Dear colleagues,

We equip hospitals that replace hips through the front of the joint. Today a second person holds and turns the leg by hand. We want a mobile motorized leg positioner that docks to the operating table, together with the table extension that carries the pelvis and holds the other leg. It must serve either hip. We expect to sell 100 sets a year, at a works cost of about 9,000 euros.

The operated leg weighs up to 30 kg. Power lifting should manage 1,000 N at 20 mm/s and take the leg from 25 degrees below level to 10 above. By hand, the team swings it 40 degrees outward and 15 inward, pulls it with up to 600 N over at least 150 mm, and turns the foot in steps of 10 degrees or finer, held against 40 N m. The other leg also takes 600 N. Legs measure 750 to 900 mm from crotch to sole.

The motor must refuse to lower the leg once the pull on it passes 200 N. One charge should give 20 full lifts up and down at full load. If the power fails, staff must still be able to move the leg.

The extension hangs on the table's two 28 mm pins, 512 mm apart and 989 mm above the floor, each with a latch groove 20 mm from the table's face. Its padding must finish 131 mm above the pins' axis, level with the mattress. It needs 25 x 10 mm side rails for accessories.

The mobile part must pass a 900 mm doorway and stay under 1.9 m tall. Everything together may weigh 110 kg. It is wiped with disinfectant and gets splashed. IEC 60601-1 applies, including standing on a 10 degree slope when stowed.

Kind regards

---

**Where the leg has to go**

The table fixes one end of the leg and the floor unit moves the other. I put a spar under the leg, hinged at the table near the hip and carried at its far end by a lift. The longest leg, 900 mm, with the full traction travel still to be pulled, needs about 1,450 mm from hinge to lift, so I work with 1,460. The table hinge comes out 984 mm above the floor. Going 25 degrees down then takes 1,460 x sin 25 = 617 mm, and 10 degrees up takes 254. That is 871 mm, and I choose a stroke of 1,000.

The lift's lowest point settles its layout. The spar's pivot must come down to 984 - 617 = 367 mm above the floor. A telescopic column with three stages is at least 500 mm long when closed, even without overlap, and it stands on a base 120 mm high. Its head stays 250 mm too high to get there. A fixed column with a carriage running inside can: the pivot travels from 310 to 1,310 mm, beside the column. The whole column is 1.7 m tall, inside the 1.9 m limit.

Only the lift gets a motor. Swing, traction, height and foot rotation stay manual, because the cost aim doesn't carry five drives and the surgeon wants to feel the pull.

**The lift**

The leg puts only about 170 N on the lift (300 N x 814/1,460). The rest of the 1,000 N covers the spar's own weight and people leaning on it. A Tr16x4 screw at 300 rpm gives 20 mm/s. With a friction coefficient of 0.15 its efficiency is about 0.36, so it needs 1,000 x 0.004/(2 pi x 0.36) = 1.8 N m, or 55 W. A 100 W gearmotor gives 3.2 N m at that speed. The thread's slope is 0.09, below the friction, so the screw holds the leg without a brake. A ball screw would save current but need a brake.

If the screw stood on its foot, 1,070 mm of it would be in compression with the nut at the top. Its 11.5 mm core buckles at about 1,550 N, which is too close. I hang it from a double-row angular-contact bearing in the top cap, so the load pulls on it. The foot bearing floats. The screw ends in a 7 mm hexagon under a plug, for a hand key when the power fails. A safety nut follows the bronze nut.

The spar runs 150 mm behind the column's axis, so 1,000 N puts 133 N m about the nut. Two size 20 runner blocks 130 mm apart take that as about 1,020 N each. The carriage's lugs leave through a slot, and a flat tube covers its middle. The gaps of 5.5 mm on either side are too narrow for a finger.

Two 12 V, 2.9 Ah lead blocks drive it. A full lift up and down at the current limits takes (3.3 + 2) A x 50 s = 0.074 Ah, so twenty take 1.5 Ah.

**A spar that changes length only when told to**

As the spar tilts to 25 degrees, its horizontal reach shrinks by 137 mm. A free telescope would absorb that but couldn't hold 600 N of traction. I pin the telescope in one of 14 holes, 45 mm apart, and let the base roll on its castors. The price is that the brakes must be off while the lift moves.

At the longest setting, 1,550 mm, with the boot highest and nearest the table, the rod's mouth sees about 290 N x 0.7 m = 203 N m. The 25 mm rod with its 4 mm wall has a section modulus of 1,206 mm3, which gives 170 MPa. The holes lie on the stretched or squeezed side and multiply that locally. Soft 303 stainless would yield, so the rod is tempered 420 shaft, bought ground.

At the table the rod ends in two crossed pins 40 mm apart for pitch and yaw. An eye that swivels 24 degrees each way lets the table tilt sideways without twisting the rod.

**Pulling and turning the foot**

A boot on a carriage rides the spar on PTFE pads. A Tr12x3 screw moves it 200 mm. At 600 N the thread needs about 0.8 N m, or 16 N at a handle 51 mm out. The boot's overhang presses on the pads, and their friction can about double that.

The boot stands on a 35 mm post with seven height steps of 20 mm. At the highest step, 600 N at 309 mm and 300 N at 241 mm put 258 N m on the groove at the holder's mouth. The plain root gives 109 MPa. The groove's notch effect and the keyway raise that to an estimated 300, more than 6061 bears, so the post is 7075. That peak is local: the section as a whole, less its keyway, sees about 125 MPa, under a quarter of the breaking strength.

A 72-tooth ratchet gives 5 degree steps. One pawl takes 40 N m/21.6 mm = 1.85 kN, which calls for hardened 420 for wheel and pawls.

The lowering interlock must feel the leg's pull itself. A sensor at the traction screw would miss what the friction of the boot carriage holds back. I stand the ratchet head on two 2 mm leaves of 7075. At an estimated 480 N/mm they sway 0.25 mm at 120 N and open a switch. A screw sets it against a test weight.

**The table side**

A welded aluminium frame takes the two pins in sockets of 28.2 mm. One is round and one oblong, which absorbs 1 mm of pitch error either way. Both are cut after welding, because welding would pull them out of line. The leg board's arm and the dock block change sides for the other hip.

The other leg's post is 20 mm thick. With the post fully raised, 600 N at 279 mm above its clamp, plus the leg's weight, make about 239 N m and 304 MPa, so it is 7075 too. That is still over half its breaking strength, where IEC 60601-1 asks a factor of at least 2.5 for parts that support a patient. The post must grow to 25 mm, which gives 156 MPa, its clamp and guide must grow with it, and the extension bar must end short of it. That bar is 20 mm thick too and sees more: 600 N at 312 mm and the leg's weight make about 251 N m, or 320 MPa. It is 420 steel like the rod, and must be tempered to break above 800 MPa.

**Making a hundred a year**

The base is sand cast in A356 as an open channel with 6 mm walls and 2 degrees of draft. A die-casting tool would never pay back. Column and spar are extrusions with screw ports in the section, so each needs only sawing, drilling and tapping, and the spar a milled slot. The hood is vacuum formed, and cases and covers are laser-cut sheet. Most of the rest is milled or turned 6061. Carbon laminate would make a lighter boot, but 200 hand lay-ups a year don't fit 9,000 euros. I cast the shells in A356 by investment casting, with 4 mm walls. Rail, screws, bearings, castors, buckles, plungers and switches are bought.

**Leads, assembly, service**

The spar's lead must follow 1,000 mm of lift. An energy chain fixed at mid-stroke needs 500 + 18 pi = 557 mm, and I give it 600. It hangs between carriage and column wall. A short coiled lead follows the boot.

Rail, carriage and chain are built up and slid into the column, followed by the screw, drive housing and cap. The column then goes into the base, and ballast, controls and spar follow. The motor comes out through the front of its cover. The battery pack lifts off four studs after one thumb screw.

**Check against the brief**

- Lift, 1,000 N at 20 mm/s: narrowly missed. The motor's rating covers it, but the current limit of 3.3 A allows only 79 W for the 55 W at the screw. The motor draws 144 W to give 100, so nothing is left for the belt or a dry thread. The limit must rise to about 4 A, to be tested at full load.
- Angles: met as drawn. At the longest setting the limit switches allow 12.0 degrees up and 25.5 down; for 25, the lower one may open at most 13 mm early. At shorter ones a tilt switch stops the lowering at a nominal 27.5. Both are to be confirmed on the first unit.
- Swing: 45 degrees outward, met. Inward just under 18, met; the other leg's clamp limits it unless the leg board is swung away.
- Leg of 30 kg, 600 N on each leg, 40 N m: the sections worked above hold, the other leg's post only at 25 mm, and its extension bar only if tempered to break above 800 MPa; the rest of each load path is to be proof-loaded. Traction travel 200 mm and 5 degree steps: met.
- Other leg: about 720 to 970 mm from crotch to sole, met.
- Lowering blocked by 200 N: estimated at 120 N level and 150 N at the steepest, to be tested.
- Twenty lifts on 1.5 of 2.9 Ah, or at most 1.7 with the limit at 4 A: to be tested, because lead blocks give well under their rated charge at 3 A. Moving without power: met once the hand key, which isn't among the pieces yet, is added.
- Pins, side rails and 131 mm padding height: met. The sockets lie 512 mm apart and 989 mm up, with latches 20 mm from the table's face. The padding ends at 1,120 - 989 = 131 mm, and the rails measure 25 x 10 mm.
- Either hip: the parts change over, but for the second one the column stands on the other leg's side. The leg board must be at least 5 degrees out to clear it, and farther out for the inward swing. The swing range on that side is to be tested.
- Doorway: about 810 mm wide with the spar stowed and the boot on the column's side of it, met. Set up for the other hip, the star handle brings the width to about 950 mm: missed until the boot's holder is changed back. To spare your staff that before each trip, the handle must come off without tools, as the boot already does; the rest is then about 890 mm wide, to be measured on the first unit. Height 1,702 mm, met.
- Mass: budgeted at 88 kg. The pieces may add up nearer 100, and the larger base and post come on top, so the 110 stays open: the changed model is to be added up, and the first unit weighed.
- Slope of 10 degrees, and the rest of IEC 60601-1: to be tested. The spar hangs outside the rear castors, and about 9 kg of ballast answers it. A side push of some 60 N at 1.5 m can still tip the undocked unit, so it needs the no-pushing mark. A mark keeps nothing upright: within the 900 mm doorway, the base must also reach farther, both out under the spar and toward the end where it hangs, until it passes the standard's push test.
- Splashes and disinfectant: the control case has a gasket and sealed corners, but its snap-in charge gauge has no seal and must get one. The battery case has open corners as vents, so this is to be tested.
- Works cost: not costed; the parts list must be priced against the 9,000 euros before release. The single motor, the cast boots, the sand-cast base and the bought units serve it.

The model that follows still has the narrow base, the thin post, the pinned star handle and the low current limit, and it lacks the hand key and the gauge's seal. I won't release it for building until base, post and handle are changed, the extension bar's temper is specified, key and seal are added, and the parts list is priced; the limit can be set on the first unit.

design.py (build123d, millimetres) builds the pieces and their assembly, and ends with product, the parts list, where each made piece names the folder of its shop programs. Its other words: bodies: what moves as one, the first standing still; joins: how the copies of a body hold; joints: a tree, each at 0 in the pose drawn; stops: copies that meet at the end of a range; loops: pins that close a linkage; couples: gears, screws, belts and cables; followers: pushed along until they touch; springs: their two ends; cables: drawn only; order: each copy with the way it comes from, and how far; show: about six seconds of the product at work; stands: false if it is held, hung or bolted down; mounted: what a wall, door or bench holds; carries: the load of its use; yearly: how many are made in a year; spec: the ratings, loads, sizes and flows of such a product; drives: what moves each axis; tools: tool points with their payload; unit: two parts of one bought reducer or screw. Part 1 of 6:

FILE: design.py
"""Mobile motorized leg positioner for hip surgery, docked to the extension set of an operating table."""
import math
from functools import cache

from build123d import *


# ---------------------------------------------------------------- sizes
UP, DOWN, LEFT, RIGHT, FRONT, BACK = (0, 0, 1), (0, 0, -1), (-1, 0, 0), (1, 0, 0), (0, -1, 0), (0, 1, 0)
SIDES = (-1, 1)
PITCH = {3: 0.5, 4: 0.7, 5: 0.8, 6: 1, 8: 1.25, 10: 1.5, 12: 1.75}
CLEARANCE = {3: 3.4, 4: 4.5, 5: 5.5, 6: 6.6, 8: 9, 10: 11, 12: 13.5}
HEAD = {3: 5.5, 4: 7, 5: 8.5, 6: 10, 8: 13, 10: 16, 12: 18}
KEY = {3: 2.5, 4: 3, 5: 4, 6: 5, 8: 6, 10: 8, 12: 10}
DOG = {5: 3.5, 8: 5.5, 10: 7, 12: 8.5}  # dog points to ISO 4028
LEAD_IN, BEARING_GRIP, PIN_GRIP, DOWEL_PLAY, LATCH_GROOVE, LATCH_DEPTH = 0.5, 0.02, 0.03, 0.03, 5.6, 3

# Base: the origin lies on the floor under the column.
FRAME_Z, FRAME_H, FRAME_WALL, FRAME_EDGE, FRAME_STOCK, CAST_DRAFT = 122, 77, 6, 7, 2.5, 2
CROWN_R, CROWN_Y = 3700, -130
CASTOR_X, CASTOR_FRONT, CASTOR_REAR, TIP_R = 273, -466, 97, 27
CASTORS = [(s * CASTOR_X, y) for y in (CASTOR_FRONT, CASTOR_REAR) for s in SIDES]
WHEEL_D, WHEEL_W, WHEEL_GAP, TYRE, TRAIL = 100, 20, 28, 8, 35
FRAME_RIM = [(40, 30, -20), (74, -121, 14), (118, -145, -10), (CASTOR_X, CASTOR_FRONT, TIP_R), (185, -39, -30), (CASTOR_X, CASTOR_REAR, TIP_R)]
REAR_BOW = (0, 778, -700)
HOUSING_BOLTS = [(s * 74, y) for y in (28, -40) for s in SIDES]
DECK_BOLTS = [(s * x, y) for x, y in ((156, -180), (199, -300)) for s in SIDES]
FIXTURE_HOLES, FIXTURE_D = [(s * x, y) for x, y in ((105, -90), (110, 45)) for s in SIDES], 6  # plugged
HOOD_BACK, HOOD_CORNER, HOOD_AXIS_Y, HOOD_R = (122, -137), (191, -328), -193, 237
HOOD_H, HOOD_SKIRT, HOOD_BROW, HOOD_EDGE, HOOD_WALL, HOOD_GAP = 203, 63, 150, 22, 3, 0.5
HOOD_DRAFT, HOOD_LEAN, HOOD_SLOPE = 3, 26, 14
HOOD_TURN = math.degrees(math.atan2(HOOD_CORNER[0] - HOOD_BACK[0], HOOD_BACK[1] - HOOD_CORNER[1]))
HOOD_BLOCK_INSET, HOOD_BLOCK_STEPS = 11, (45, 120)
DECK_T, DECK_RIM = 5, [(155, -138, 8), (220, -318, 10), (182, -326, 10), (85, -405, 10)]
DRUM_RIM, DRUM_H, DRUM_T, DRUM_BEND = [(75, -142), (178, -322), (83, -400)], 92, 2, 2
DRUM_FLOOR_Z, BALLAST_T = 36, 20
BALLAST_BOLTS = [(s * x, y) for x, y in ((50, -195), (90, -335)) for s in SIDES]

# Column and lift drive
COLUMN, COLUMN_WALL, COLUMN_TOP, CAP, CAP_H = 80, 5, 1652, 82, 48
COLUMN_L = COLUMN_TOP - FRAME_Z
PORTS = [(s * 32, t * 32) for s in SIDES for t in SIDES]
SLOT_W, STRIP_W, STRIP_T, STRIP_WALL, STRIP_Y, STRIP_SCREW_X = 31, 20, 10, 1.5, 39, 4.5  # 5.5 mm stay open on each side of the strip, too little for a finger
SPIGOT_W, SPIGOT_H, SPIGOT_FRONT, SPIGOT_SHOULDER = 44.6, 14, -8, 31
SCREW_Y, SCREW_D, SCREW_LEAD, JOURNAL, FOOT_SEAT, FOOT_FLOAT = 17, 16, 4, 10, 26, 1
MOTOR_Y, MOTOR_L, MOTOR_PILOT, MOTOR_PCD = -88, 190, 32, 40
MOTOR_BOLTS = [(s * MOTOR_PCD / 8 ** 0.5, MOTOR_Y + t * MOTOR_PCD / 8 ** 0.5) for s in SIDES for t in SIDES]
HOUSING_H, HOUSING_ROOF, HOUSING_FRONT, HOUSING_REAR, LID_W, LID_T = 46, 10, -134, 47, 116, 2
LID_SCREWS = [(s * x, y) for x, y in ((51, 30), (42, -95)) for s in SIDES]
PULLEY_Z, PULLEY_H, PULLEY_TEETH, PULLEY_D, BELT_T = 86, 20, 24, 37, 1.8
IDLER_AT, IDLER_D, IDLER_THROW, IDLER_L = (17, -48), 22, 2.5, 27  # its eccentric takes up 1.4 mm of belt each way
IDLER_SCREW = (IDLER_AT[0], IDLER_AT[1] - IDLER_THROW)
THRUST_Z, THRUST_D, THRUST_W, RETAINER_THREAD = COLUMN_TOP + 8, 30, 14.3, 34
RETAINER_H = COLUMN_TOP + CAP_H - THRUST_Z - THRUST_W
COVER_W, COVER_H, COVER_FRONT, COVER_BACK, COVER_WALL, COVER_EDGE, COVER_FOOT = 116, 268, -133, -40.5, 1.5, 15, 20
COVER_SCREWS, CLINCH_HOLE = [(s * 46, y) for y in (-120, -68) for s in SIDES], 5.4
COVER_CABLES, SOCKET_Z = [(-8, -98), (8, -98)], 353
COVER_RIM, COVER_FRONT_SCREWS = 16, [(s * 48, z) for z in (30, 185) for s in SIDES]  # behind the hood
RAIL_Y, RAIL_Z, RAIL_L, RAIL_W, RAIL_H, RAIL_PITCH, RAIL_SEAT = -28, 210, 1200, 20, 15.5, 60, 7  # profile rail size 20
RAIL_HOLES = [RAIL_PITCH / 2 + k * RAIL_PITCH for k in range(RAIL_L // RAIL_PITCH)]
BUFFER_L, T_SLOT_Y, NUT_STRIP_T = 20, -31, 6
RUNNER_L, LIMIT_LEAD = 70, 5
BUFFERS = [-BUFFER_L / 2, RAIL_L + BUFFER_L / 2]
RUNNER_Z, RUNNER_HOLE, CARRIAGE_W, CARRIAGE_D, CARRIAGE_Z = 65, 16, 48, 33.5, (-110, 90)
LUG_L, LUG_Y, LUG_PLAY = 62, 56.4, 0.7
RUNNER_SCREWS = [(s * RUNNER_HOLE, c * RUNNER_Z + t * RUNNER_HOLE) for c in SIDES for s in SIDES for t in SIDES]
LIFT_NUT_D, LIFT_NUT_L, LIFT_NUT_FLANGE, LIFT_NUT_BOLT = 24, 28, 8, 17.5
DRUM_BOLTS = [(s * 18.5, t * 22) for s in SIDES for t in SIDES]
PLATE_T, PLATE_POCKET, PIVOT_DRUM_D, PIVOT_DRUM_L, AXLE_D, AXLE_HEAD, AXLE_L = 9, 6, 80, 47, 25, (32, 6), 89
DRUM_Y = LUG_Y - PLATE_POCKET + PLATE_T
# The undocked spar is latched only hanging, for transport. The lift cannot bring a docked spar beyond 21 degrees that way, so there the latch finds no hole
PARK_D, PARK_R, PARK_ANGLE, PARK_TILT, PARK_STROKE, PARK_THREAD = 10, 31, 25, -50, 11, (16, 14)
# Two magnets in the drum open the spar's tilt switch: from 27.5 degrees on, where the star handle is still 27 mm from the column at any boot height, and when it is parked
TILT_LIMIT, TILT_REACH, TILT_SWITCH_L, MAGNET = 27.5, 20.5, 22, (8, 3)  # the reach is the angle ahead of a magnet at which the switch opens
TILT_MAGNETS = [(-PARK_R * math.cos(a), -PARK_R * math.sin(a)) for tilt in (TILT_LIMIT + TILT_REACH, PARK_TILT) for a in [math.radians(tilt - PARK_ANGLE)]]
PIVOT_Z, LIFT = 355, (-45, 955)
LIMIT_Y, LIMIT_HOLE, WIRE_HOLE = 12, 9, (-18, 250)
LIMITS = [PIVOT_Z + LIFT[0] + LIMIT_LEAD, PIVOT_Z + LIFT[1] - LIMIT_LEAD]
LIMIT_CORD_D, LIMIT_CLIP_Y, LIMIT_CLIP_Z = 2, -10, (360, 640, 920, 1200)  # clips on the left wall keep the upper switch's lead off carriage and screw
# The spar's lead follows the lift in an energy chain, which hangs between the carriage and the column's wall, its fixed end at mid-stroke
CHAIN_W, CHAIN_H, CHAIN_INSIDE, CHAIN_R, CHAIN_L = 8.7, 8, 5, 18, 600
CHAIN_X, CHAIN_Z, CHAIN_HOLES = (CARRIAGE_W / 2 + COLUMN / 2 - COLUMN_WALL) / 2, -76, [(8, 6), (8, 16)]
CHAIN_END_L, CHAIN_END_T, CHAIN_END_Y, CHAIN_SEAT, CHAIN_SEAT_PLAY = 22, 5, (3.5, CHAIN_R + CHAIN_H / 2), 1.5, 0.3
CHAIN_FIXED_Z = PIVOT_Z + CHAIN_Z + sum(LIFT) / 2
CHAIN_LOOP_Z = (CHAIN_FIXED_Z + PIVOT_Z + CHAIN_Z + math.pi * CHAIN_R - CHAIN_L) / 2
CORD_D, CORD_CLIP, CORD_CLIP_X, CORD_CLIP_Z = 3, (10, 5), 17.5, (205, 480, 750)  # the lead's clips stick to the front wall, beside the rail
# The lead leaves the carriage by a pocket and a hole under one lug, in the middle of the gap beside the slot strip, and is clamped under the carriage plate
CORD_X, CORD_Z, CORD_HOLE, CORD_POCKET_Y, CORD_POCKET_W, CORD_POCKET_DEPTH = (STRIP_W + SLOT_W) / 4, -39, 3.5, (18.5, 27), 7, 13.5
P_CLIP_W, P_CLIP_T, P_CLIP_REACH = 7, 1, 7
BRACKETS = {"upper": (1463, 40, 40), "lower": (1032, 32, 32)}  # height, reach and length of the stowage brackets
BRACKET_HOLE = 13
HOOK_Z, HOOK_Y, HOOK_L, HOOK_T, HOOK_HOLE = 1354, -12, 120, 4, 53

# Control housing
CASE_W, CASE_T, CASE_BEND, CASE_FRONT, MOUNT_T = 108, 1.5, 1.5, -126.5, 5
MOUNT_Y = -COLUMN / 2 - MOUNT_T
CONTROL_Z, BATTERY_Z, MOUNT_TOP = (490, 626), (628, 865), 885
CASE_SCREW_X, CASE_HOLE, CONTROL_ROWS, BATTERY_ROWS = 47, 5, (501, 615), (640, 736, 836)
CONTROL_SCREWS = [(s * CASE_SCREW_X, z) for z in CONTROL_ROWS for s in SIDES]
BATTERY_SCREWS = [(s * CASE_SCREW_X, z) for z in BATTERY_ROWS for s in SIDES]
MOUNT_SCREWS = [(s * 17, z) for z in (530, 845) for s in SIDES]
CASE_CORNERS = [(-1, CONTROL_Z[0] + CASE_T), (1, CONTROL_Z[0] + CASE_T), (1, CONTROL_Z[1] - CASE_T), (-1, CONTROL_Z[1] - CASE_T)]
PANEL_W, PANEL_T, CONTROL_PANEL, BATTERY_PANEL = 54, 0.5, (507, 622), (632, 853)
STOP_Z, STOP_HOLE, GAUGE_Z, GAUGE = 589, 22.5, 533, (26, 19)  # 22 mm panel hole to IEC 60947-5-1
GLANDS, GLAND_HOLE = [(-25, -100), (5, -100), (-35, -70)], 12.4
BOARD, BOARD_TOP, BOARD_Z, BOARD_STAND = (82, 107, 1.6), 50, 555, 8
BOARD_HOLES = [(s * 36, t * 45) for s in SIDES for t in SIDES]
BOARD_PLUGS = {"battery": (-14, 38), "stop": (14, 38), "motor": (-15, -16), "interlocks": (34, -24), "foot": (34, -3), "hand": (34, 11), "gauge": (34, 24)}
CELL, CELLS, CELL_CLAMP_T, TAG_X, TAG_H = (79, 56, 99), (690, 801.5), 5, 26, 6  # 12.5 mm above each block take its flag terminals
CELL_SCREWS, FUSE_Z, FUSE_TAB = [(s * 45, z) for z in (690, 790) for s in SIDES], sum(CELLS) / 2, 12
PLUG_W, PLUG_D, PLUG_SCREW, PLUG_BACK, PLUG_ROWS, LATCH_Z = 36, 16, 12, 5, (619, 635), 875
PACK_STUDS, PACK_STUD, PACK_DROP = [(s * 45, z) for z in (672, 818) for s in SIDES], (5.5, 8.5), 14  # shoulder and head of DIN 923 M4
GASKET_T, GASKET_GAP, GASKET_W, SEAL_T, BEAD = 2, 1.4, (13, 6), 3, 6

# Spar: x along it from the pivot, y from its middle
SPAR_Y, SPAR_ANGLE, SPAR_W, SPAR_H, SPAR_WALL, SPAR_X = 150, 25.5, 80, 85, 3.5, (-770, -45)
SPAR_PORTS = [(s * 33.5, t * 36) for s in SIDES for t in SIDES]
BLOCK_W, BLOCK_H, FRONT_BLOCK_L, REAR_BLOCK_END, BLOCK_GRIP = 84, 90, 80, 30, 35
ROD_Y, ROD_D, ROD_END, GUIDE_D, GUIDE_L, GUIDE_END, BUSH_D = -17, 25, -600, 34, 86, 6, 28
DOCK, EYE_D, EYE_L, TONGUE, LINK, DOCK_PIN = 1460, 30, 36, 14, 40, 10
ROD_WALL, GUIDE_KEY, GUIDE_KEYS, KEY_GROOVE = 4, (5, 12), (-15, -60), (5.3, 20.3)
# The eye swivels in two bushes in the rod, 24 degrees each way, so that a table tilted sideways twists nothing
EYE_SPIGOT, EYE_SEAT, EYE_BUSH_L, EYE_FLANGE, EYE_PIN, EYE_PIN_D, EYE_SLOT, DOCK_ROLL = (17, 56), 19, 15, 1, 30, 6, 12, 24
PIVOT, TELESCOPE = (-45.5, 9.5), (-535, 90)
CLAMP_X, CLAMP_L, CLAMP_THREAD, CLAMP_GAP, BALL_D, BALL_SEAT = -788, 48, 36, 0.1, 25, 10
LOCK_D, LOCK_THREAD, LOCK_DEPTH, LOCK_PULL, LOCK_KNOB, LOCK_PITCH = 8, 16, 4, 8, 40, 45
LOCK_STEPS = range(-11 * LOCK_PITCH, TELESCOPE[1] + 1, LOCK_PITCH)
PIVOT_BORE, PIVOT_BUSH_L, PIVOT_LOCK_Y, BUSH_FLANGE = 41, 14, -22, 1.5
LEAD_Y, LEAD_D, LEAD, LEAD_JOURNAL, LEAD_BUSH = 20, 12, 3, 8, (10, 15)
THRUST_SEAT, THRUST_RACE = 16, 7
SPAR_SOCKET_X, SPAR_SOCKET_Y = -28, (-10, 17)  # for the leads from the column and to the head
HEAD_LEAD_R, HEAD_LEAD_TURNS = 9, 40  # the coil of the lead to the head
GREASE_X, GREASE_D = -250, 12  # the traction screw is greased through a plugged hole, which the carriage never covers
HANDWHEEL_X = THRUST_SEAT + THRUST_RACE
HANDWHEEL_D, HANDWHEEL_L, HANDLE_R, HANDWHEEL_PIN, HANDWHEEL_BORE = 120, 45, 51, 13, 22
NUT_THREAD, NUT_STUB, NUT_SEAT, NUT_HEAD = 16, 12, 14, (20.6, 20)

# Boot carriage and rotation head
SLIDE_X, SLIDE_L, TRACTION = -405, 120, (-200, 0)  # the travel ends where the star handle still clears the column
CHEEK_T, BRIDGE_T, SLIDE_GAP, PAD, PAD_POCKET = 12, 8, 1.5, (24, 16, 3), 1.75
PADS = [(s * 44, t * 28) for s in SIDES for t in SIDES]
CHEEK_IN, CHEEK_H = SPAR_W / 2 + SLIDE_GAP, SPAR_H / 2 + SLIDE_GAP
BRIDGE_SCREWS = [(s * 42, t * (CHEEK_IN + CHEEK_T / 2)) for s in SIDES for t in SIDES]
DRIVE_KEY, DRIVE_SCREW, KEY_SEAT, KEY_GRIP, NUT_BLOCK_X, NUT_BLOCK_Y = (44, 14), 10, 2, 13.3, (-34, 27), 35.7
BOSS_D, BOSS_NECK, BOSS_L, BOSS_Z, BOSS_DOWEL = 76, 64, 24, -4, 10
# Both cheeks have the boss's seat. For the other hip, holder and boss go to the far cheek, the head is turned round on its flange, and the leg board is set 5 degrees out or more
BOSS_BOLTS, BOSS_DOWELS, HOLDER_SCREWS, HOLDER_SINK = [(0, BOSS_Z + s * 12) for s in SIDES], [(s * 20, -18) for s in SIDES], [(s * 24, 8) for s in SIDES], 14.5
POST_Y, POST_D, POST_Z, POST_CAP = -120, 35, (-162, 97), (42, 8)
HOLDER_W, HOLDER_FRONT, HOLDER_Z, POST_PIN_Z, POST_KEY_Z, NOTCH_PITCH, NOTCHES = 64, -27, (-63, 18), -44, -14, 20, 5
BOOT_HEIGHT, KEYWAY_DEPTH, PLUNGER_PULL = (-40, 80), 6.5, 4
NOTCH_CORNER = 0.8  # the radius at the root of the post's grooves
FLANGE, POST_PLATE_T, HEAD_FLANGE_T, FLANGE_BOLT = (126, 70), 12, 10, 48
POST_DOWEL, POST_DOWEL_DEPTH = 11.5, 10.5
SHAFT_Z, HEAD_W, HEAD_TOP, HEAD_COVER_T, HEAD_POCKET = 247, 62, 84, 9, 18.5
HEAD_FOOT = POST_Z[1] + POST_PLATE_T + HEAD_FLANGE_T - SHAFT_Z
HEAD_FACE = HEAD_W / 2 - HEAD_COVER_T
# The head stands on two leaves, which all traction passes without friction. 120 N sway it 0.25 mm and open a switch; after 1 mm it lies on its stop
FLEXURE_X, FLEXURE_W, FLEXURE_TOP, FLEXURE_WINDOW, FLEXURE_FILLET, FLEXURE_LEAF, FLEXURE_GAP = (-25, 21), 35, -40, (-106, -56), 5.2, 2, 1
FLEXURE_MID, FLEXURE_PIN, FLEXURE_PIN_Y = sum(FLEXURE_X) / 2, (8, 55), -26
FLEXURE_PINS, HEAD_SCREWS = [(FLEXURE_MID + s * 13, -48) for s in SIDES], [(FLEXURE_MID + s * 12, t * 11.5) for s in SIDES for t in SIDES]
SWITCH_L, SWITCH_STROKE, SWITCH_Z, SWITCH_LEAD_X, HEAD_SOCKET_Z = 24, 2, -117, -10, -92
COVER_HOLES = [(s * y, z) for y, z in ((25, 78), (25, -34), (25, -98)) for s in SIDES]
SHAFT_D, BEARING_D, BEARING_W, BEARING_X, SHAFT_STUB = 20, 32, 7, -23, 14  # bearings 6804
HEAD_SEAT = BEARING_D - BEARING_GRIP
RATCHET_MODULE, RATCHET_TEETH, RATCHET_X, RATCHET_W, RATCHET_KEY, KEYWAYS = 0.6, 72, 4, 16, (6, 14), (3.5, 2.8)
PAWL_PIVOT, PAWL_W, PAWL_PIN, PAWL_TIP, PAWL_SPRING_Z, PAWL_FACE, PAWL_TAIL = (19, 55), 18, 5, 35, 66, 12.3, 9
SELECTOR_Z, SELECTOR_D, SELECTOR_FLAT, SELECTOR_SWING, SELECTOR_X, LEVER_X, LEVER_L = 37, 26, 12, 30, -15, -6, 50
DETENT_BALL, DETENT_HOLE = 3.5, 3
DETENT_Y = SELECTOR_D / 2 + math.sqrt(DETENT_BALL ** 2 - DETENT_HOLE ** 2) / 2
PAWL_BORE, PAWL_SPRING_L = PAWL_PIN + 0.15, 2 * PAWL_TAIL + 3.5
PAWL_LIFT = math.degrees((SELECTOR_D / 2 + 0.02 - PAWL_FACE) / (PAWL_PIVOT[1] - SELECTOR_Z))
HUB_X, HUB_BORE, HUB_PIN, SPOKE_ROOT, SPOKE_LEAN, SPOKE_SEAT, SPOKE_L, SPOKE_D, SPOKE_DEPTH = 32, 12.5, 6.5, 19, 17, 20, 88, 8, 13
RECEIVER_D, RECEIVER_L, STUD_D, RECEIVER_DOWEL, LATCH, STUD_CONE = 38, 32, 16, 6, 20, (9.6, 4.5)
STUD_SLOT = RECEIVER_L - 1.5 * RECEIVER_DOWEL - 0.3
BOLT_REACH = RECEIVER_D / 2 - STUD_D / 2 + LATCH_DEPTH
RECEIVER_SCREWS = [(s * 10, t * 10) for s in SIDES for t in SIDES]
SOLE_X, SOLE_PAD, SOLE_PLATE, SOLE_FLANK = -107, 46, (40, 6), 47

# Boot: origin on the turning axis, at the boss under the sole. A row: x and z of the back, lean of the section, half width, corner radius, depth of the liner.
BOOT_ROWS = [(-326, -47, 0, 75, 47, 84), (-264, -46, 0, 74, 46, 96), (-200, -44, 2, 70, 44, 100), (-134, -45, 10, 64, 40, 106), (-74, -55, 26, 60, 36, 128), (-31, -58, 37, 58, 34, 147),
             (-8, -30, 49, 58, 30, 141), (-5, 15, 62, 61, 26, 118), (-6, 80, 80, 66, 26, 98), (-6, 165, 88, 69, 26, 90), (0, 256, 90, 69, 26, 68)]  # 102 mm free at the ball of the foot, 114 at the calf
SHELL_T, LINER_T, LINER_LIP, BOOT_FLARE, BOOT_BOSS = 4, 14, 6.5, 2, 9.5
SHELL_RIM = [(-290, -70), (-286, -32), (-268, 3), (-238, 24), (-200, 23), (-155, 7), (-113, -10), (-80, -12), (-54, 6), (-52, 58), (-55, 120), (-49, 176), (-33, 212), (-6, 232), (20, 236)]
STRAPS = {"calf": (-214, 2, 77, -6, 92), "instep": (-50, -26, 66, 33, 146)}  # x, z and half width of the buckle's seat; lean and height of the arch
STRAP_W, STRAP_T, STRAP_BEND, STRAP_TAIL, STRAP_EYE, STRAP_SLEEVE = 20, 3, 52, 46, 5, 8
TOOTH_W, TOOTH_PITCH, TOOTH_DEPTH = 14, 4, 1.2
BUCKLE_D, BUCKLE_T, BUCKLE_PIN = 42, 4, (16, 12.5)  # the pawl's pin: toward the arch, and off the shell
FLAP_R, FLAP_T, FLAP_L, FLAP_AT = 72, 8, 72, (-76, 114)
SHIN_R, SHIN_ARC, SHIN_L, SHIN_AT, SHIN_LEAN = 90, 90, 90, (-268, -11), 5
INSTEP_W, INSTEP_ARC, SHIELD_T = 70, 28, 2  # the strap lies on a stiff shield, and that on foam
INSTEP_CROWN = (STRAP_BEND - STRAPS["instep"][2] - BUCKLE_T - 0.1, STRAPS["instep"][2] - STRAP_BEND, STRAPS["instep"][4] - STRAP_BEND)  # y of the strap's two bends, and their height

# Extension set of the table
TABLE_Y, TABLE_HALF, ADAPTER_Z, ADAPTER_T, TOP_T, CUSHION_T, CUSHION_EDGE, FOAM_DRAFT = 170, 280, 1027, 15, 10, 68, 7, 2
TOP_Z = ADAPTER_Z + ADAPTER_T
CUSHION_Z = TOP_Z + TOP_T
DOCK_AT = (-DOCK * math.cos(math.radians(SPAR_ANGLE)), SPAR_Y + ROD_Y, PIVOT_Z + DOCK * math.sin(math.radians(SPAR_ANGLE)))
YAW_AT, PLUG_L, ABDUCTION = (DOCK_AT[0] - LINK, *DOCK_AT[1:]), 28, (-45, 18)
PERINEAL_X, PERINEAL_D, PERINEAL_H, CORE_D, CORE_WALL, STUB_D, STUB_L, STUB_HOLE = -1412, 170, 252, 50, 3, 43.6, 76, 44
# Plans of the pelvic section: x from the perineal post, y from the table's middle, corner radius
PELVIC_RIM = [(32, 30, 20), (52, 150, 30), (20, TABLE_HALF, 20), (-326, TABLE_HALF, 12), (-326, 110, 20), (-372, 80, 20)]
CUSHION_RIM = [(-30, 28, 12), (-128, 100, 60), (-196, 160, 50), (-196, TABLE_HALF, 12), (-326, TABLE_HALF, 12), (-326, 110, 20), (-372, 80, 20)]
WEDGE_RIM = [(36, 32, 14), (56, 150, 30), (22, TABLE_HALF, 20), (-191, TABLE_HALF, 12), (-191, 162, 45), (-125, 104, 65), (-27, 32, 20)]
PEG_D, PEG_L, PELVIC_PEGS, WEDGE_PEGS, BOARD_PEGS = 12, 20, [(-260, s * 200) for s in SIDES], [(-10, 110), (-130, 225)], [(130, 60), (620, -60)]
KNUCKLE_AT, KNUCKLE_D, KNUCKLE_Z, KNUCKLE_DOWEL, BOARD_SWING = (82, 180), 56, 945, (-19, 0), 25
# The frame under the pelvic plate is symmetric: the dock block and the leg board's arm change sides for the other hip
SPINE_X, SPINE_W, SPINE_H, CROSS_X, CROSS_W, CROSS_WALL = (-353, -85), 50, 50, -308, 80, 4
NOSE_RIM = [(26, 40, 12), (0, 68, 10), (-100, 68, 10), (-125, SPINE_W / 2, 12), (SPINE_X[0], SPINE_W / 2, 3)]
ARM_T, ARM_ROOT, ARM_SCREW_X, ARM_DOWEL, ARM_DOWELS = 30, (-175, -125), -140, 12, (-160, -104)
CLAW_X, CLAW, CLAW_HEEL = -323, (120, 48, 62), (28, 26)
CLAW_Y, CLAW_SOCKET, CLAW_FLOAT, CLAW_LATCH = TABLE_HALF - CLAW[1] / 2, (28.2, 100), 1, (-40, -38)  # for the table's two 28 mm pins
CLAW_SCREW_X, SPINE_SCREWS = 18, [(-230, 0), (-88, -50), (-88, 50)]
DOCK_BLOCK_L, DOCK_BLOCK_W, DOCK_BLOCK_H, DOCK_BLOCK_SCREW, DOCK_BLOCK_DOWELS, DOCK_GRIP = 77, 60, 72, -44, (-68, -20), 50
DOCK_BLOCK_X = YAW_AT[0] - PLUG_L - RECEIVER_L - PERINEAL_X
SIDE_RAIL, SIDE_RAIL_Z, SIDE_RAIL_HOLE, SIDE_RAIL_GAP = (25, 10), -19, 47, 15  # European side rail, 25 x 10
CLAMP_BODY, CLAMP_PLATE_T, CLAMP_AT, BAR_PIVOT_Z = (60, 40, -32, 50), 8, -6, 24
CLAMP_SCREWS = [(s * 22.5, t * 22) for s in SIDES for t in SIDES]
BAR_D, BAR_X, BAR_TILT, BAR_OFFSET, BAR_PIVOT_D = 18, (-256, 329), 2.5, 140, 28
SPLINE_MODULE, SPLINE_TEETH, SPLINE_L, SPLINE_PLAY, BAR_STEPS, KNOB_DOG = 0.5, 60, 28, 0.08, (-45, 0, 45), 4.5
ROLL_D, ROLL_L, ROLL_CORE_D, ROLL_BORE, ROLL_HUB, ROLL_X, ROLL_PIN = 120, 166, 30, 26, (58, 26), 338, 19
# The roll is drawn stowed. For use the bar goes into the pivot's inner hole and the roll is slid 86 mm along its axle: it then lies under the thigh, 90 to 256 mm from the table's middle
BAR_INNER, BAR_WORKING, BAR_ROOT = 24, -110, (34, 11, 38)
ROLL_AXLE, ROLL_COLLAR, ROLL_CORE_BORE, ROLL_RING, ROLL_RING_Z, ROLL_GROOVE = (21.6, 164), 4, 22, (17, 2.5), 154, (17.7, 3.4)
ROLL_LEAD_IN = (2, 20)  # length and angle at the mouths of the roll's core
# Leg board and counter-traction: x from the knuckle, y from the board's middle
BOARD_X, BOARD_W, BEAM, BEAM_X, BEAM_Z, BEAM_SCREWS = (-7, 825), 240, 30, (90, 758), 996, (111, 205)
KNUCKLE_ARM, END_BLOCK_L, END_BLOCK_W, END_BLOCK_Z, END_KNOB_X, END_SCREWS = (240, 44, 965), 69, 45, 971, 735, (704, 744)
BOARD_SCREWS = [(x, s * 13) for x in (58, 706) for s in SIDES]
BEAM_FOOT_X, BEAM_FOOT_HOLE = 655, 6
COUNTER_X, COUNTER_D, COUNTER_Z, COUNTER_KEYWAY, POST_CLAMP_Z, POST_LEVER_Z = 820, 20, (941, 1256), (982, 1102, 3), (969, 1029), 1018
EXTENSION_X, EXTENSION_SOCKET, EXTENSION_PIN, EXTENSION_STEPS = (572, 808), 30, 793, (0, 50, 100)  # with the quill's travel, 720 to 970 mm from crotch to sole
CLAMP_WINDOW, EXTENSION_PIN_L = (-38, -14, 14, 6), 26  # from, to, height and floor of the opening in the clamp's near side; a rib stays at its mouth
QUILL_Z, TEE_X, TEE_W, TEE_FOOT, TEE_KEY_X = 1272, (-16, 40), 36, 1236, 0
TUBE_D, TUBE_BORE, TUBE_X, TUBE_FLANGE, QUILL_D, QUILL_X, COUNTER_TRAVEL = 28, 21, (18, 208), 3, 20, (-85, 135), (-110, 40)
QUILL_HEAD_L, STUD_NECK, STUD_FLANGE, STUD_L, STUD_LATCH, STUD_CLAMP, STUD_STEP = 48, 21, 12, 40, 26, 13, 45
RINSE_AT, RINSE_SEAT = 37, (16, 17)  # the quill head's rinsing screw; diameter and height of its spot face
FOOT_SWITCH_AT, FOOT_SWITCH_TURN = (-1000, -288, 0), 17


# ---------------------------------------------------------------- sketches and features
def sin(degrees):
    return math.sin(math.radians(degrees))


def cos(degrees):
    return math.cos(math.radians(degrees))


def tan(degrees):
    return math.tan(math.radians(degrees))


def at(point, way=UP, across=None):
    """A place whose z points along way."""
    return Plane(point, x_dir=across, z_dir=way).location


def plan(z=0):
    return Plane.XY.offset(z)


def front(y=0):
    """A plane for x and z; extrusions run toward -y."""
    return Plane.XZ.offset(-y)


def side(x=0):
    """A plane for y and z; extrusions run toward +x."""
    return Plane.YZ.offset(x)


def outline(plane, corners):
    """A polygon; a third number rounds that corner."""
    with BuildSketch(plane) as sketch:
        Polygon(*[c[:2] for c in corners], align=None)
        for u, v, r in (c for c in corners if len(c) > 2 and c[2]):
            fillet(sketch.vertices().sort_by_distance((u, v, 0))[0], r)
    return sketch.sketch


def panel(plane, u, v, r=0):
    return outline(plane, [(u[0], v[0], r), (u[1], v[0], r), (u[1], v[1], r), (u[0], v[1], r)])


def oblong(plane, a, b, width):
    with BuildSketch(plane) as sketch:
        with Locations(((a[0] + b[0]) / 2, (a[1] + b[1]) / 2)):
            SlotCenterToCenter(math.dist(a, b), width, rotation=math.degrees(math.atan2(b[1] - a[1], b[0] - a[0])))
    return sketch.sketch


def wrapped(plane, wheels):
    """The line round circles (x, y, radius), anticlockwise; a negative radius is a hollow."""
    ways = [math.atan2(b[1] - a[1], b[0] - a[0]) - math.acos((a[2] - b[2]) / math.dist(a[:2], b[:2])) for a, b in zip(wheels, wheels[1:] + wheels[:1])]
    on = lambda c, way: (c[0] + c[2] * math.cos(way), c[1] + c[2] * math.sin(way))
    with BuildSketch(plane) as sketch:
        with BuildLine():
            for k, wheel in enumerate(wheels):
                sweep = (ways[k] - ways[k - 1]) % math.tau - (math.tau if wheel[2] < 0 else 0)
                ThreePointArc(on(wheel, ways[k - 1]), on(wheel, ways[k - 1] + sweep / 2), on(wheel, ways[k]))
                Line(on(wheel, ways[k]), on(wheels[(k + 1) % len(wheels)], ways[k]))
        make_face()
    return sketch.sketch


def both(size):
    return -size / 2, size / 2


def mirrored_x(half):
    return half + [(-c[0], *c[1:]) for c in reversed(half)]


def mirrored_y(half):
    return half + [(c[0], -c[1], *c[2:]) for c in reversed(half)]


def turn(steps, bore=0, mode=Mode.ADD):
    """Revolves (diameter, z, corner radius) about z, round a bore."""
    ends = [(bore / 2, steps[-1][1]), (bore / 2, steps[0][1])] if bore is not None else []
    corners = [(c[0] / 2, *c[1:]) for c in steps]
    revolve(outline(Plane.XZ, corners + [e for e in ends if e not in [c[:2] for c in corners]]), Axis.Z, mode=mode)


def round_bar(d, z0, z1, edge=LEAD_IN):
    """The steps of a plain length with chamfered ends."""
    return [(d - 2 * edge, z0), (d, z0 + edge), (d, z1 - edge), (d - 2 * edge, z1)]


def grooved(d, root, z, width=LATCH_GROOVE, corner=0):
    """The steps of a groove for an index bolt."""
    return [(d, z - width / 2), (root, z - width / 2, corner), (root, z + width / 2, corner), (d, z + width / 2)]


def slab(x, y, z, mode=Mode.ADD):
    with Locations((sum(x) / 2, sum(y) / 2, sum(z) / 2)):
        Box(abs(x[1] - x[0]), abs(y[1] - y[0]), abs(z[1] - z[0]), mode=mode)


def peg(places, way, d, length):
    with Locations(*[at(p, way) for p in places]):
        Cylinder(d / 2, length, align=(Align.CENTER, Align.CENTER, Align.MIN))


def sink(places, out, steps):
    """Holes of (diameter, depth) steps, sunk at the places into a face that looks toward out."""
    corners = [(0, 0, 0), *[(d / 2, 0, -depth) for d, depth in steps]] + ([(0, 0, -steps[-1][1])] if steps[-1][0] else [])
    cutter = Solid.revolve(Face(Wire.make_polygon(corners)), 360, Axis.Z)
    add([at(p, out) * cutter for p in places], mode=Mode.SUBTRACT)


def hole(places, out, d, depth, lead=0):
    sink(places, out, ([(d + 2 * lead, 0), (d, lead)] if lead else [(d, 0)]) + [(d, depth)])


def tapped(places, out, m, depth, pitch=None):
    """A blind thread; the drill goes two and a half pitches deeper."""
    pitch = pitch or PITCH[m]
    core, floor = round(m - pitch + 0.01, 1), depth + 2.5 * pitch
    sink(places, out, [(m, 0), (m, depth), (core, depth), (core, floor), (0, floor + core / 2 / tan(70))])


def counterbored(places, out, m, head_depth, depth):
    sink(places, out, [(HEAD[m] + 1, 0), (HEAD[m] + 1, head_depth), (CLEARANCE[m], head_depth), (CLEARANCE[m], depth)])


def countersunk(places, out, m, depth):
    sink(places, out, [(2.24 * m, 0), (CLEARANCE[m], (2.24 * m - CLEARANCE[m]) / 2), (CLEARANCE[m], depth)])


def on_z(points, z):
    return [(x, y, z) for x, y in points]


def on_y(points, y):
    return [(x, y, z) for x, z in points]


def on_x(points, x):
    return [(x, y, z) for y, z in points]


def hexagon(plane, across_flats):
    with BuildSketch(plane) as sketch:
        RegularPolygon(across_flats / 2, 6, major_radius=False)
    return sketch.sketch


# ---------------------------------------------------------------- base
def frame_plan(inset):
    wheels = FRAME_RIM + [REAR_BOW] + [(-x, y, r) for x, y, r in reversed(FRAME_RIM)]
    return wrapped(plan(-FRAME_STOCK), [(x, y, r - inset) for x, y, r in wheels])


def crown(x, y):
    return FRAME_H - CROWN_R + math.sqrt(CROWN_R ** 2 - x ** 2 - (y - CROWN_Y) ** 2)


def frame_body(inset):
    with BuildPart() as part:
        extrude(frame_plan(inset), FRAME_H + 2 * FRAME_STOCK, taper=CAST_DRAFT)
        with Locations(Location((0, CROWN_Y, FRAME_H - CROWN_R), (0, 90, 0))):
            Sphere(CROWN_R - inset, mode=Mode.INTERSECT)
        fillet(part.faces().filter_by(GeomType.SPHERE)[0].edges(), FRAME_EDGE - inset / 2)
    return part.part


def frame_room(stock=0):
    """The hollow under the frame, less a boss at every screw"""
    with BuildPart() as part:
        add(frame_body(FRAME_WALL))
        for places, r in ((CASTORS, TIP_R - 3), (HOUSING_BOLTS + DECK_BOLTS, 10)):
            with Locations(*on_z(places, -FRAME_STOCK)):
                Cone(r + stock, r + stock + FRAME_H * tan(CAST_DRAFT), FRAME_H, align=(Align.CENTER, Align.CENTER, Align.MIN), mode=Mode.SUBTRACT)
    return part.part


def make_base_frame():
    """Four legs of a crowned channel, open below."""
    with BuildPart() as part:
        add(frame_body(0))
        add(frame_room(), mode=Mode.SUBTRACT)
        split(bisect_by=Plane.XY, keep=Keep.TOP)
        hole(on_z(FIXTURE_HOLES, FRAME_H), UP, FIXTURE_D, FRAME_H / 2)
        tapped(on_z(CASTORS, 0), DOWN, 12, 23)
        tapped(on_z(HOUSING_BOLTS + DECK_BOLTS, 0), DOWN, 8, 17)
    return part.part


def hood_body(inset, below=0):
    """The fan-shaped dome, solid, from its rim (or that far below it)."""
    core = HOOD_EDGE
    waist = HOOD_R - core / cos(HOOD_DRAFT) - HOOD_SKIRT * tan(HOOD_DRAFT)
    brow = HOOD_BROW - core
    crest = (waist - brow * cos(HOOD_DRAFT), HOOD_SKIRT + brow * (1 - sin(HOOD_DRAFT)))
    flanks = [((0, HOOD_BACK[1], 0), (0, cos(HOOD_DRAFT), sin(HOOD_DRAFT))), ((0, HOOD_BACK[1], HOOD_H), (0, -sin(HOOD_SLOPE), cos(HOOD_SLOPE)))]
    for s in SIDES:
        for lean, z in ((HOOD_DRAFT, 0), (HOOD_LEAN, HOOD_SKIRT)):
            flanks.append(((s * (HOOD_BACK[0] - z * tan(HOOD_DRAFT)), HOOD_BACK[1], z), (s * cos(HOOD_TURN) * cos(lean), sin(HOOD_TURN) * cos(lean), sin(lean))))
    with BuildPart() as part:
        with BuildSketch(Plane((0, HOOD_AXIS_Y, 0), x_dir=BACK, z_dir=RIGHT)):
            with BuildLine():
                skirt = Line((waist + 2 * HOOD_SKIRT * tan(HOOD_DRAFT), -HOOD_SKIRT), (waist, HOOD_SKIRT))
                TangentArc(skirt @ 1, crest, tangent=skirt % 1)
                Polyline(crest, (0, crest[1]), (0, -HOOD_SKIRT), skirt @ 0)
            make_face()
        revolve(axis=Axis((0, HOOD_AXIS_Y, 0), UP))
        for point, normal in flanks:
            split(bisect_by=Plane(point, z_dir=normal).offset(-core), keep=Keep.BOTTOM)
        offset(amount=core - inset, kind=Kind.ARC)
        split(bisect_by=plan(-below), keep=Keep.TOP)
    return part.part


def make_hood():
    with BuildPart() as part:
        add(hood_body(0, below=-HOOD_GAP))
        add(hood_body(HOOD_WALL, below=1), mode=Mode.SUBTRACT)
    return part.part


# The hood's blocks stand along its flanks, y pointing inward.
HOOD_BLOCKS = [Location((s * (HOOD_BACK[0] + step * sin(HOOD_TURN) - HOOD_BLOCK_INSET * cos(HOOD_TURN)), HOOD_BACK[1] - step * cos(HOOD_TURN) - HOOD_BLOCK_INSET * sin(HOOD_TURN), 0), (0, 0, s * (90 + HOOD_TURN)))
               for step in HOOD_BLOCK_STEPS for s in SIDES]


def make_hood_block():
    length, height, depth = 30, 20, 8
    wall = HOOD_WALL / cos(HOOD_DRAFT) - HOOD_BLOCK_INSET
    with BuildPart() as part:
        extrude(outline(side(-length / 2), [(wall, 0), (depth, 0), (depth, height / 2), (0, height), (wall + height * tan(HOOD_DRAFT), height)]), length)
        hole([(0, 0, 0)], DOWN, 6, 10)
    return part.part


def drum_plan(z, inset, corner):
    with BuildSketch(plan(z)) as sketch:
        Polygon(*mirrored_x(DRUM_RIM), align=None)
        offset(amount=-inset, kind=Kind.INTERSECTION)
        fillet(sketch.vertices(), corner)
    return sketch.sketch


def make_deck_plate():
    with BuildPart() as part:
        extrude(outline(plan(), mirrored_x(DECK_RIM)), DECK_T)
        extrude(drum_plan(0, 8, 8), DECK_T, mode=Mode.SUBTRACT)
        hole(on_z(DECK_BOLTS, 0), DOWN, CLEARANCE[8] + 1, DECK_T)
        hole([block.position for block in HOOD_BLOCKS], DOWN, CLEARANCE[6], DECK_T)
    return part.part


def make_drum():
    """The faceted band round the ballast, open toward the drive housing."""
    with BuildPart() as part:
        with BuildSketch():
            with BuildLine():
                FilletPolyline(*mirrored_x(DRUM_RIM), radius=DRUM_BEND + DRUM_T)
                offset(amount=DRUM_T, side=Side.RIGHT)
            make_face()
        extrude(amount=DRUM_H)
    return part.part


def make_drum_floor():
    with BuildPart() as part:
        extrude(drum_plan(0, DRUM_T + 0.1, 4), DECK_T)
        hole(on_z(BALLAST_BOLTS, 0), DOWN, CLEARANCE[10] + 1, DECK_T)
    return part.part


def make_ballast_plate():
    with BuildPart() as part:
        extrude(drum_plan(0, 11, 12), BALLAST_T)
        hole(on_z(BALLAST_BOLTS, 0), DOWN, CLEARANCE[10] + 1, BALLAST_T)
    return part.part


# ---------------------------------------------------------------- column and lift drive
def column_section(z=0):
    half, inner = COLUMN / 2, COLUMN / 2 - COLUMN_WALL
    lump = PORTS[-1][0] - 6.5
    skin = [(SLOT_W / 2, half, 0.5), (half, half, 2.5), (half, -half, 2.5)]
    room = [(SLOT_W / 2, inner, 0.5), (lump, inner, 0.5), (lump, lump, 6), (inner, lump, 1), (inner, -lump, 1), (lump, -lump, 6), (lump, -inner, 1), (11, -inner, 1), (11, RAIL_Y, 0.5),
            (3, RAIL_Y, 0.5), (3, T_SLOT_Y, 0.5), (6.5, T_SLOT_Y, 0.4), (6.5, T_SLOT_Y - NUT_STRIP_T - 0.5, 0.4)]
    with BuildSketch(plan(z)) as sketch:
        add(outline(plan(), mirrored_x(skin) + mirrored_x(room)[::-1]))
        with Locations(*PORTS):
            Circle(3.4, mode=Mode.SUBTRACT)
    return sketch.sketch


BRACKET_SCREWS = [(s * BRACKET_HOLE, z) for z, _, _ in BRACKETS.values() for s in SIDES]
HOOK_SCREWS = [(HOOK_Y, HOOK_Z + s * HOOK_HOLE) for s in SIDES]

LIMIT_SCREWS = [(LIMIT_Y, z + s * LIMIT_HOLE) for z in LIMITS for s in SIDES]
CHAIN_WALL_SCREWS, CHAIN_CARRIAGE_SCREWS = [(-y, CHAIN_FIXED_Z + z) for y, z in CHAIN_HOLES], [(y, CHAIN_Z + z) for y, z in CHAIN_HOLES]


def make_column():
    lower = lambda points: [(u, z - FRAME_Z) for u, z in points]
    with BuildPart() as part:
        extrude(column_section(), COLUMN_L)
        hole(on_z(PORTS, 0), DOWN, 8, 23)
        hole(on_z(PORTS, COLUMN_L), UP, 8, 23)
        hole(on_y(lower(MOUNT_SCREWS), -COLUMN / 2), FRONT, 4, COLUMN_WALL)
        hole(on_y(lower([WIRE_HOLE]), -COLUMN / 2), FRONT, 10, COLUMN_WALL)
        hole(on_x(lower(BRACKET_SCREWS), COLUMN / 2), RIGHT, 4, COLUMN_WALL)
        hole(on_x(lower(HOOK_SCREWS), -COLUMN / 2), LEFT, 4, COLUMN_WALL)
        countersunk(on_x(lower(CHAIN_WALL_SCREWS), COLUMN / 2), RIGHT, 3, COLUMN_WALL)
        countersunk(on_x(lower(LIMIT_SCREWS), -COLUMN / 2), LEFT, 3, COLUMN_WALL)
    return part.part


def column_spigot(z, way):
    """The pilot that enters the column's slot, and carries an end of the slot strip."""
    neck = SLOT_W / 2 - 0.2
    extrude(outline(plan(z), mirrored_x([(SPIGOT_W / 2, SPIGOT_FRONT, 3), (SPIGOT_W / 2, SPIGOT_SHOULDER, 3), (neck, SPIGOT_SHOULDER, 3), (neck, STRIP_Y, 2)])), SPIGOT_H, dir=(0, 0, way))
    tapped([(s * STRIP_SCREW_X, STRIP_Y, z + way * SPIGOT_H / 2) for s in SIDES], BACK, 3, 5.5)


def make_drive_housing():
    """Under the frame: carries column and motor, and holds the belt. The origin lies on the column's seat."""
    with BuildPart() as part:
        extrude(outline(plan(), mirrored_x([(88, HOUSING_REAR, 10), (88, -56, 10), (LID_W / 2, -56, 12), (LID_W / 2, HOUSING_FRONT, 8)])), -HOUSING_H)
        extrude(outline(plan(-HOUSING_H), mirrored_x([(43, 43, 9), (43, -46, 9), (28, -64, 9), (28, -116, 12)])), HOUSING_H - HOUSING_ROOF, mode=Mode.SUBTRACT)
        column_spigot(0, 1)
        sink([(0, SCREW_Y, SPIGOT_H)], UP, [(FOOT_SEAT + 1, 0), (FOOT_SEAT, LEAD_IN), (FOOT_SEAT, 8 + FOOT_FLOAT), (22, 8 + FOOT_FLOAT), (22, SPIGOT_H + HOUSING_ROOF)])  # H7 seat, in which bearing 6000 floats
        sink([(0, MOTOR_Y, 0)], UP, [(MOTOR_PILOT + 1, 0), (MOTOR_PILOT, LEAD_IN), (MOTOR_PILOT, 2.5), (JOURNAL + 4, 2.5), (JOURNAL + 4, HOUSING_ROOF)])  # flange of a 52 mm planetary gear
        hole(on_z(PORTS, 0), UP, CLEARANCE[8], HOUSING_ROOF)
        hole(on_z(MOTOR_BOLTS, 0), UP, CLEARANCE[5], HOUSING_ROOF)
        hole(on_z([IDLER_SCREW], 0), UP, 6, HOUSING_ROOF)
        counterbored(on_z(HOUSING_BOLTS, -HOUSING_H), DOWN, 8, HOUSING_H - 16, HOUSING_H)
        counterbored(on_z(COVER_SCREWS, -HOUSING_H), DOWN, 4, HOUSING_H - 10, HOUSING_H)
        tapped(on_z(LID_SCREWS, -HOUSING_H), DOWN, 4, 9.5)
    return part.part


def make_drive_lid():
    with BuildPart() as part:
        extrude(panel(plan(), both(LID_W), (HOUSING_FRONT, HOUSING_REAR), 8), LID_T)
        hole(on_z(LID_SCREWS, 0), DOWN, CLEARANCE[4] + 0.5, LID_T)
    return part.part


def make_top_cap():
    seat = COLUMN_TOP + CAP_H - THRUST_Z
    with BuildPart() as part:
        extrude(panel(plan(), both(CAP), both(CAP), 3), CAP_H)
        column_spigot(0, -1)
        counterbored(on_z(PORTS, CAP_H), UP, 8, 8, CAP_H)
        sink([(0, SCREW_Y, CAP_H)], UP, [(RETAINER_THREAD, 0), (RETAINER_THREAD, 15), (RETAINER_THREAD - 1.5, 15), (RETAINER_THREAD - 1.5, 20), (THRUST_D, 20), (THRUST_D, seat), (25, seat), (25, CAP_H + SPIGOT_H)])
    return part.part


def make_bearing_retainer():
    """Screws down on the outer ring of the lift screw's bearing; the emergency key goes through it."""
    height = RETAINER_H
    with BuildPart() as part:
        turn([(THRUST_D - 1.4, 0), (THRUST_D - 0.4, LEAD_IN), (THRUST_D - 0.4, height - 13), (RETAINER_THREAD - 2, height - 13), (RETAINER_THREAD, height - 12), (RETAINER_THREAD, height - 1), (RETAINER_THREAD - 2, height)], bore=22)
        hole([(s * 13.6, 0, height) for s in SIDES], UP, 2.5, 4)
    return part.part


def make_nut_strip():
    with BuildPart() as part:
        slab(both(12), (-NUT_STRIP_T, 0), (-BUFFER_L - 10, RAIL_L + BUFFER_L + 10))
        hole([(0, 0, z) for z in RAIL_HOLES + BUFFERS], BACK, 5, NUT_STRIP_T)
    return part.part


STRIP_SCREWS = [(s * STRIP_SCREW_X, z) for z in (SPIGOT_H / 2, COLUMN_L - SPIGOT_H / 2) for s in SIDES]


def make_slot_strip():
    """A flat tube, stiff enough that a finger can't push it aside"""
    with BuildPart() as part:
        slab(both(STRIP_W), (0, STRIP_T), (1, COLUMN_L - 1))
        slab(both(STRIP_W - 2 * STRIP_WALL), (STRIP_WALL, STRIP_T - STRIP_WALL), (0, COLUMN_L), Mode.SUBTRACT)
        hole(on_y(STRIP_SCREWS, STRIP_T), BACK, HEAD[3] + 1, STRIP_WALL)
        hole(on_y(STRIP_SCREWS, 0), FRONT, CLEARANCE[3], STRIP_WALL)
    return part.part


def chain_flange(x, z=0, play=0):
    """The outline of a chain connector's flange, or of its seat."""
    return panel(side(x), (CHAIN_END_Y[0] - play, CHAIN_END_Y[1] + play), (z - play, z + CHAIN_END_L + play), 3)


def make_lift_carriage():
    """Runs inside the column; two lugs pass either side of the slot strip, and widen outside. The origin lies at the pivot's height."""
    with BuildPart() as part:
        extrude(panel(front(CARRIAGE_D), both(CARRIAGE_W), CARRIAGE_Z, 2), CARRIAGE_D)
        for s in SIDES:
            extrude(panel(front(LUG_Y), sorted((s * (STRIP_W / 2 + LUG_PLAY), s * CARRIAGE_W / 2)), both(LUG_L), 2), LUG_Y - CARRIAGE_D)
            slab((s * (SLOT_W / 2 - 0.5), s * CARRIAGE_W), (CARRIAGE_D, COLUMN / 2 + LUG_PLAY), CARRIAGE_Z, Mode.SUBTRACT)
        sink([(0, SCREW_Y, CARRIAGE_Z[0])], DOWN, [(LIFT_NUT_D + 1, 0), (LIFT_NUT_D, LEAD_IN), (LIFT_NUT_D, LIFT_NUT_L + 1), (SCREW_D + 2, LIFT_NUT_L + 1), (SCREW_D + 2, CARRIAGE_Z[1] - CARRIAGE_Z[0])])
        tapped([(s * LIFT_NUT_BOLT, SCREW_Y, CARRIAGE_Z[0]) for s in SIDES], DOWN, 5, 13.5)
        counterbored(on_y(RUNNER_SCREWS, CARRIAGE_D), BACK, 5, CARRIAGE_D - 14, CARRIAGE_D)
        hole(on_y(DRUM_BOLTS, LUG_Y), BACK, 6, LUG_Y - COLUMN / 2)
        hole([(-CARRIAGE_W / 2, LIMIT_Y, 0)], LEFT, MAGNET[0] + 0.1, MAGNET[1])
        extrude(oblong(side(CARRIAGE_W / 2), *[(y, CORD_Z) for y in CORD_POCKET_Y], CORD_POCKET_W), -CORD_POCKET_DEPTH, mode=Mode.SUBTRACT)
        hole([(CORD_X, CARRIAGE_D, CORD_Z)], BACK, CORD_HOLE, CARRIAGE_D - CORD_POCKET_Y[1], LEAD_IN)
        extrude(chain_flange(CARRIAGE_W / 2, CHAIN_Z, CHAIN_SEAT_PLAY), -CHAIN_SEAT, mode=Mode.SUBTRACT)
        tapped(on_x(CHAIN_CARRIAGE_SCREWS, CARRIAGE_W / 2 - CHAIN_SEAT), RIGHT, 3, 7)
    return part.part


def make_carriage_plate():
    with BuildPart() as part:
        extrude(panel(plan(), both(COLUMN), both(COLUMN), 6), PLATE_T)
        extrude(panel(plan(), both(CARRIAGE_W + 1), both(LUG_L + 1), 3.2), PLATE_POCKET, mode=Mode.SUBTRACT)
        hole(on_z(DRUM_BOLTS, 0), DOWN, CLEARANCE[6], PLATE_T)
        hole([(CORD_X + P_CLIP_REACH, COLUMN / 2, P_CLIP_W / 2)], BACK, 3, (COLUMN - LUG_L) / 2)
    return part.part


def make_pivot_drum():
    with BuildPart() as part:
        turn(round_bar(PIVOT_DRUM_D, 0, PIVOT_DRUM_L, 1))
        sink([(0, 0, 0)], DOWN, [(AXLE_HEAD[0] + 1, 0), (AXLE_HEAD[0] + 1, AXLE_HEAD[1]), (AXLE_D + 2, AXLE_HEAD[1]), (AXLE_D, AXLE_HEAD[1] + 1), (AXLE_D, PIVOT_DRUM_L)])
        counterbored(on_z(DRUM_BOLTS, PIVOT_DRUM_L), UP, 6, 7, PIVOT_DRUM_L)
        hole([(-PARK_R * cos(PARK_TILT + PARK_ANGLE), -PARK_R * sin(PARK_TILT + PARK_ANGLE), PIVOT_DRUM_L)], UP, PARK_D + 0.2, PARK_STROKE, LEAD_IN)
        hole(on_z(TILT_MAGNETS, PIVOT_DRUM_L), UP, MAGNET[0] + 0.1, MAGNET[1])
    return part.part


def make_pivot_axle():
    groove, tight, running = SPAR_Y + PIVOT_LOCK_Y - DRUM_Y, AXLE_D + 0.04, AXLE_D - 0.04
    with BuildPart() as part:
        turn([(AXLE_HEAD[0] - 1, 0), (AXLE_HEAD[0], LEAD_IN), (AXLE_HEAD[0], AXLE_HEAD[1]), (tight, AXLE_HEAD[1]), (tight, PIVOT_DRUM_L - 3), (running, PIVOT_DRUM_L - 2),
              *grooved(running, AXLE_D - 6, groove), (running, AXLE_L - 1), (running - 2, AXLE_L)])
    return part.part


def cover_line(inset, foot):
    """The motor cover's right half in section, from its foot to its top."""
    half = COVER_W / 2 - inset
    return [*([(COVER_W / 2 - foot, inset)] if foot else []), (half, inset, CASE_BEND + COVER_WALL - inset), (half, COVER_H - inset, COVER_EDGE - inset)]
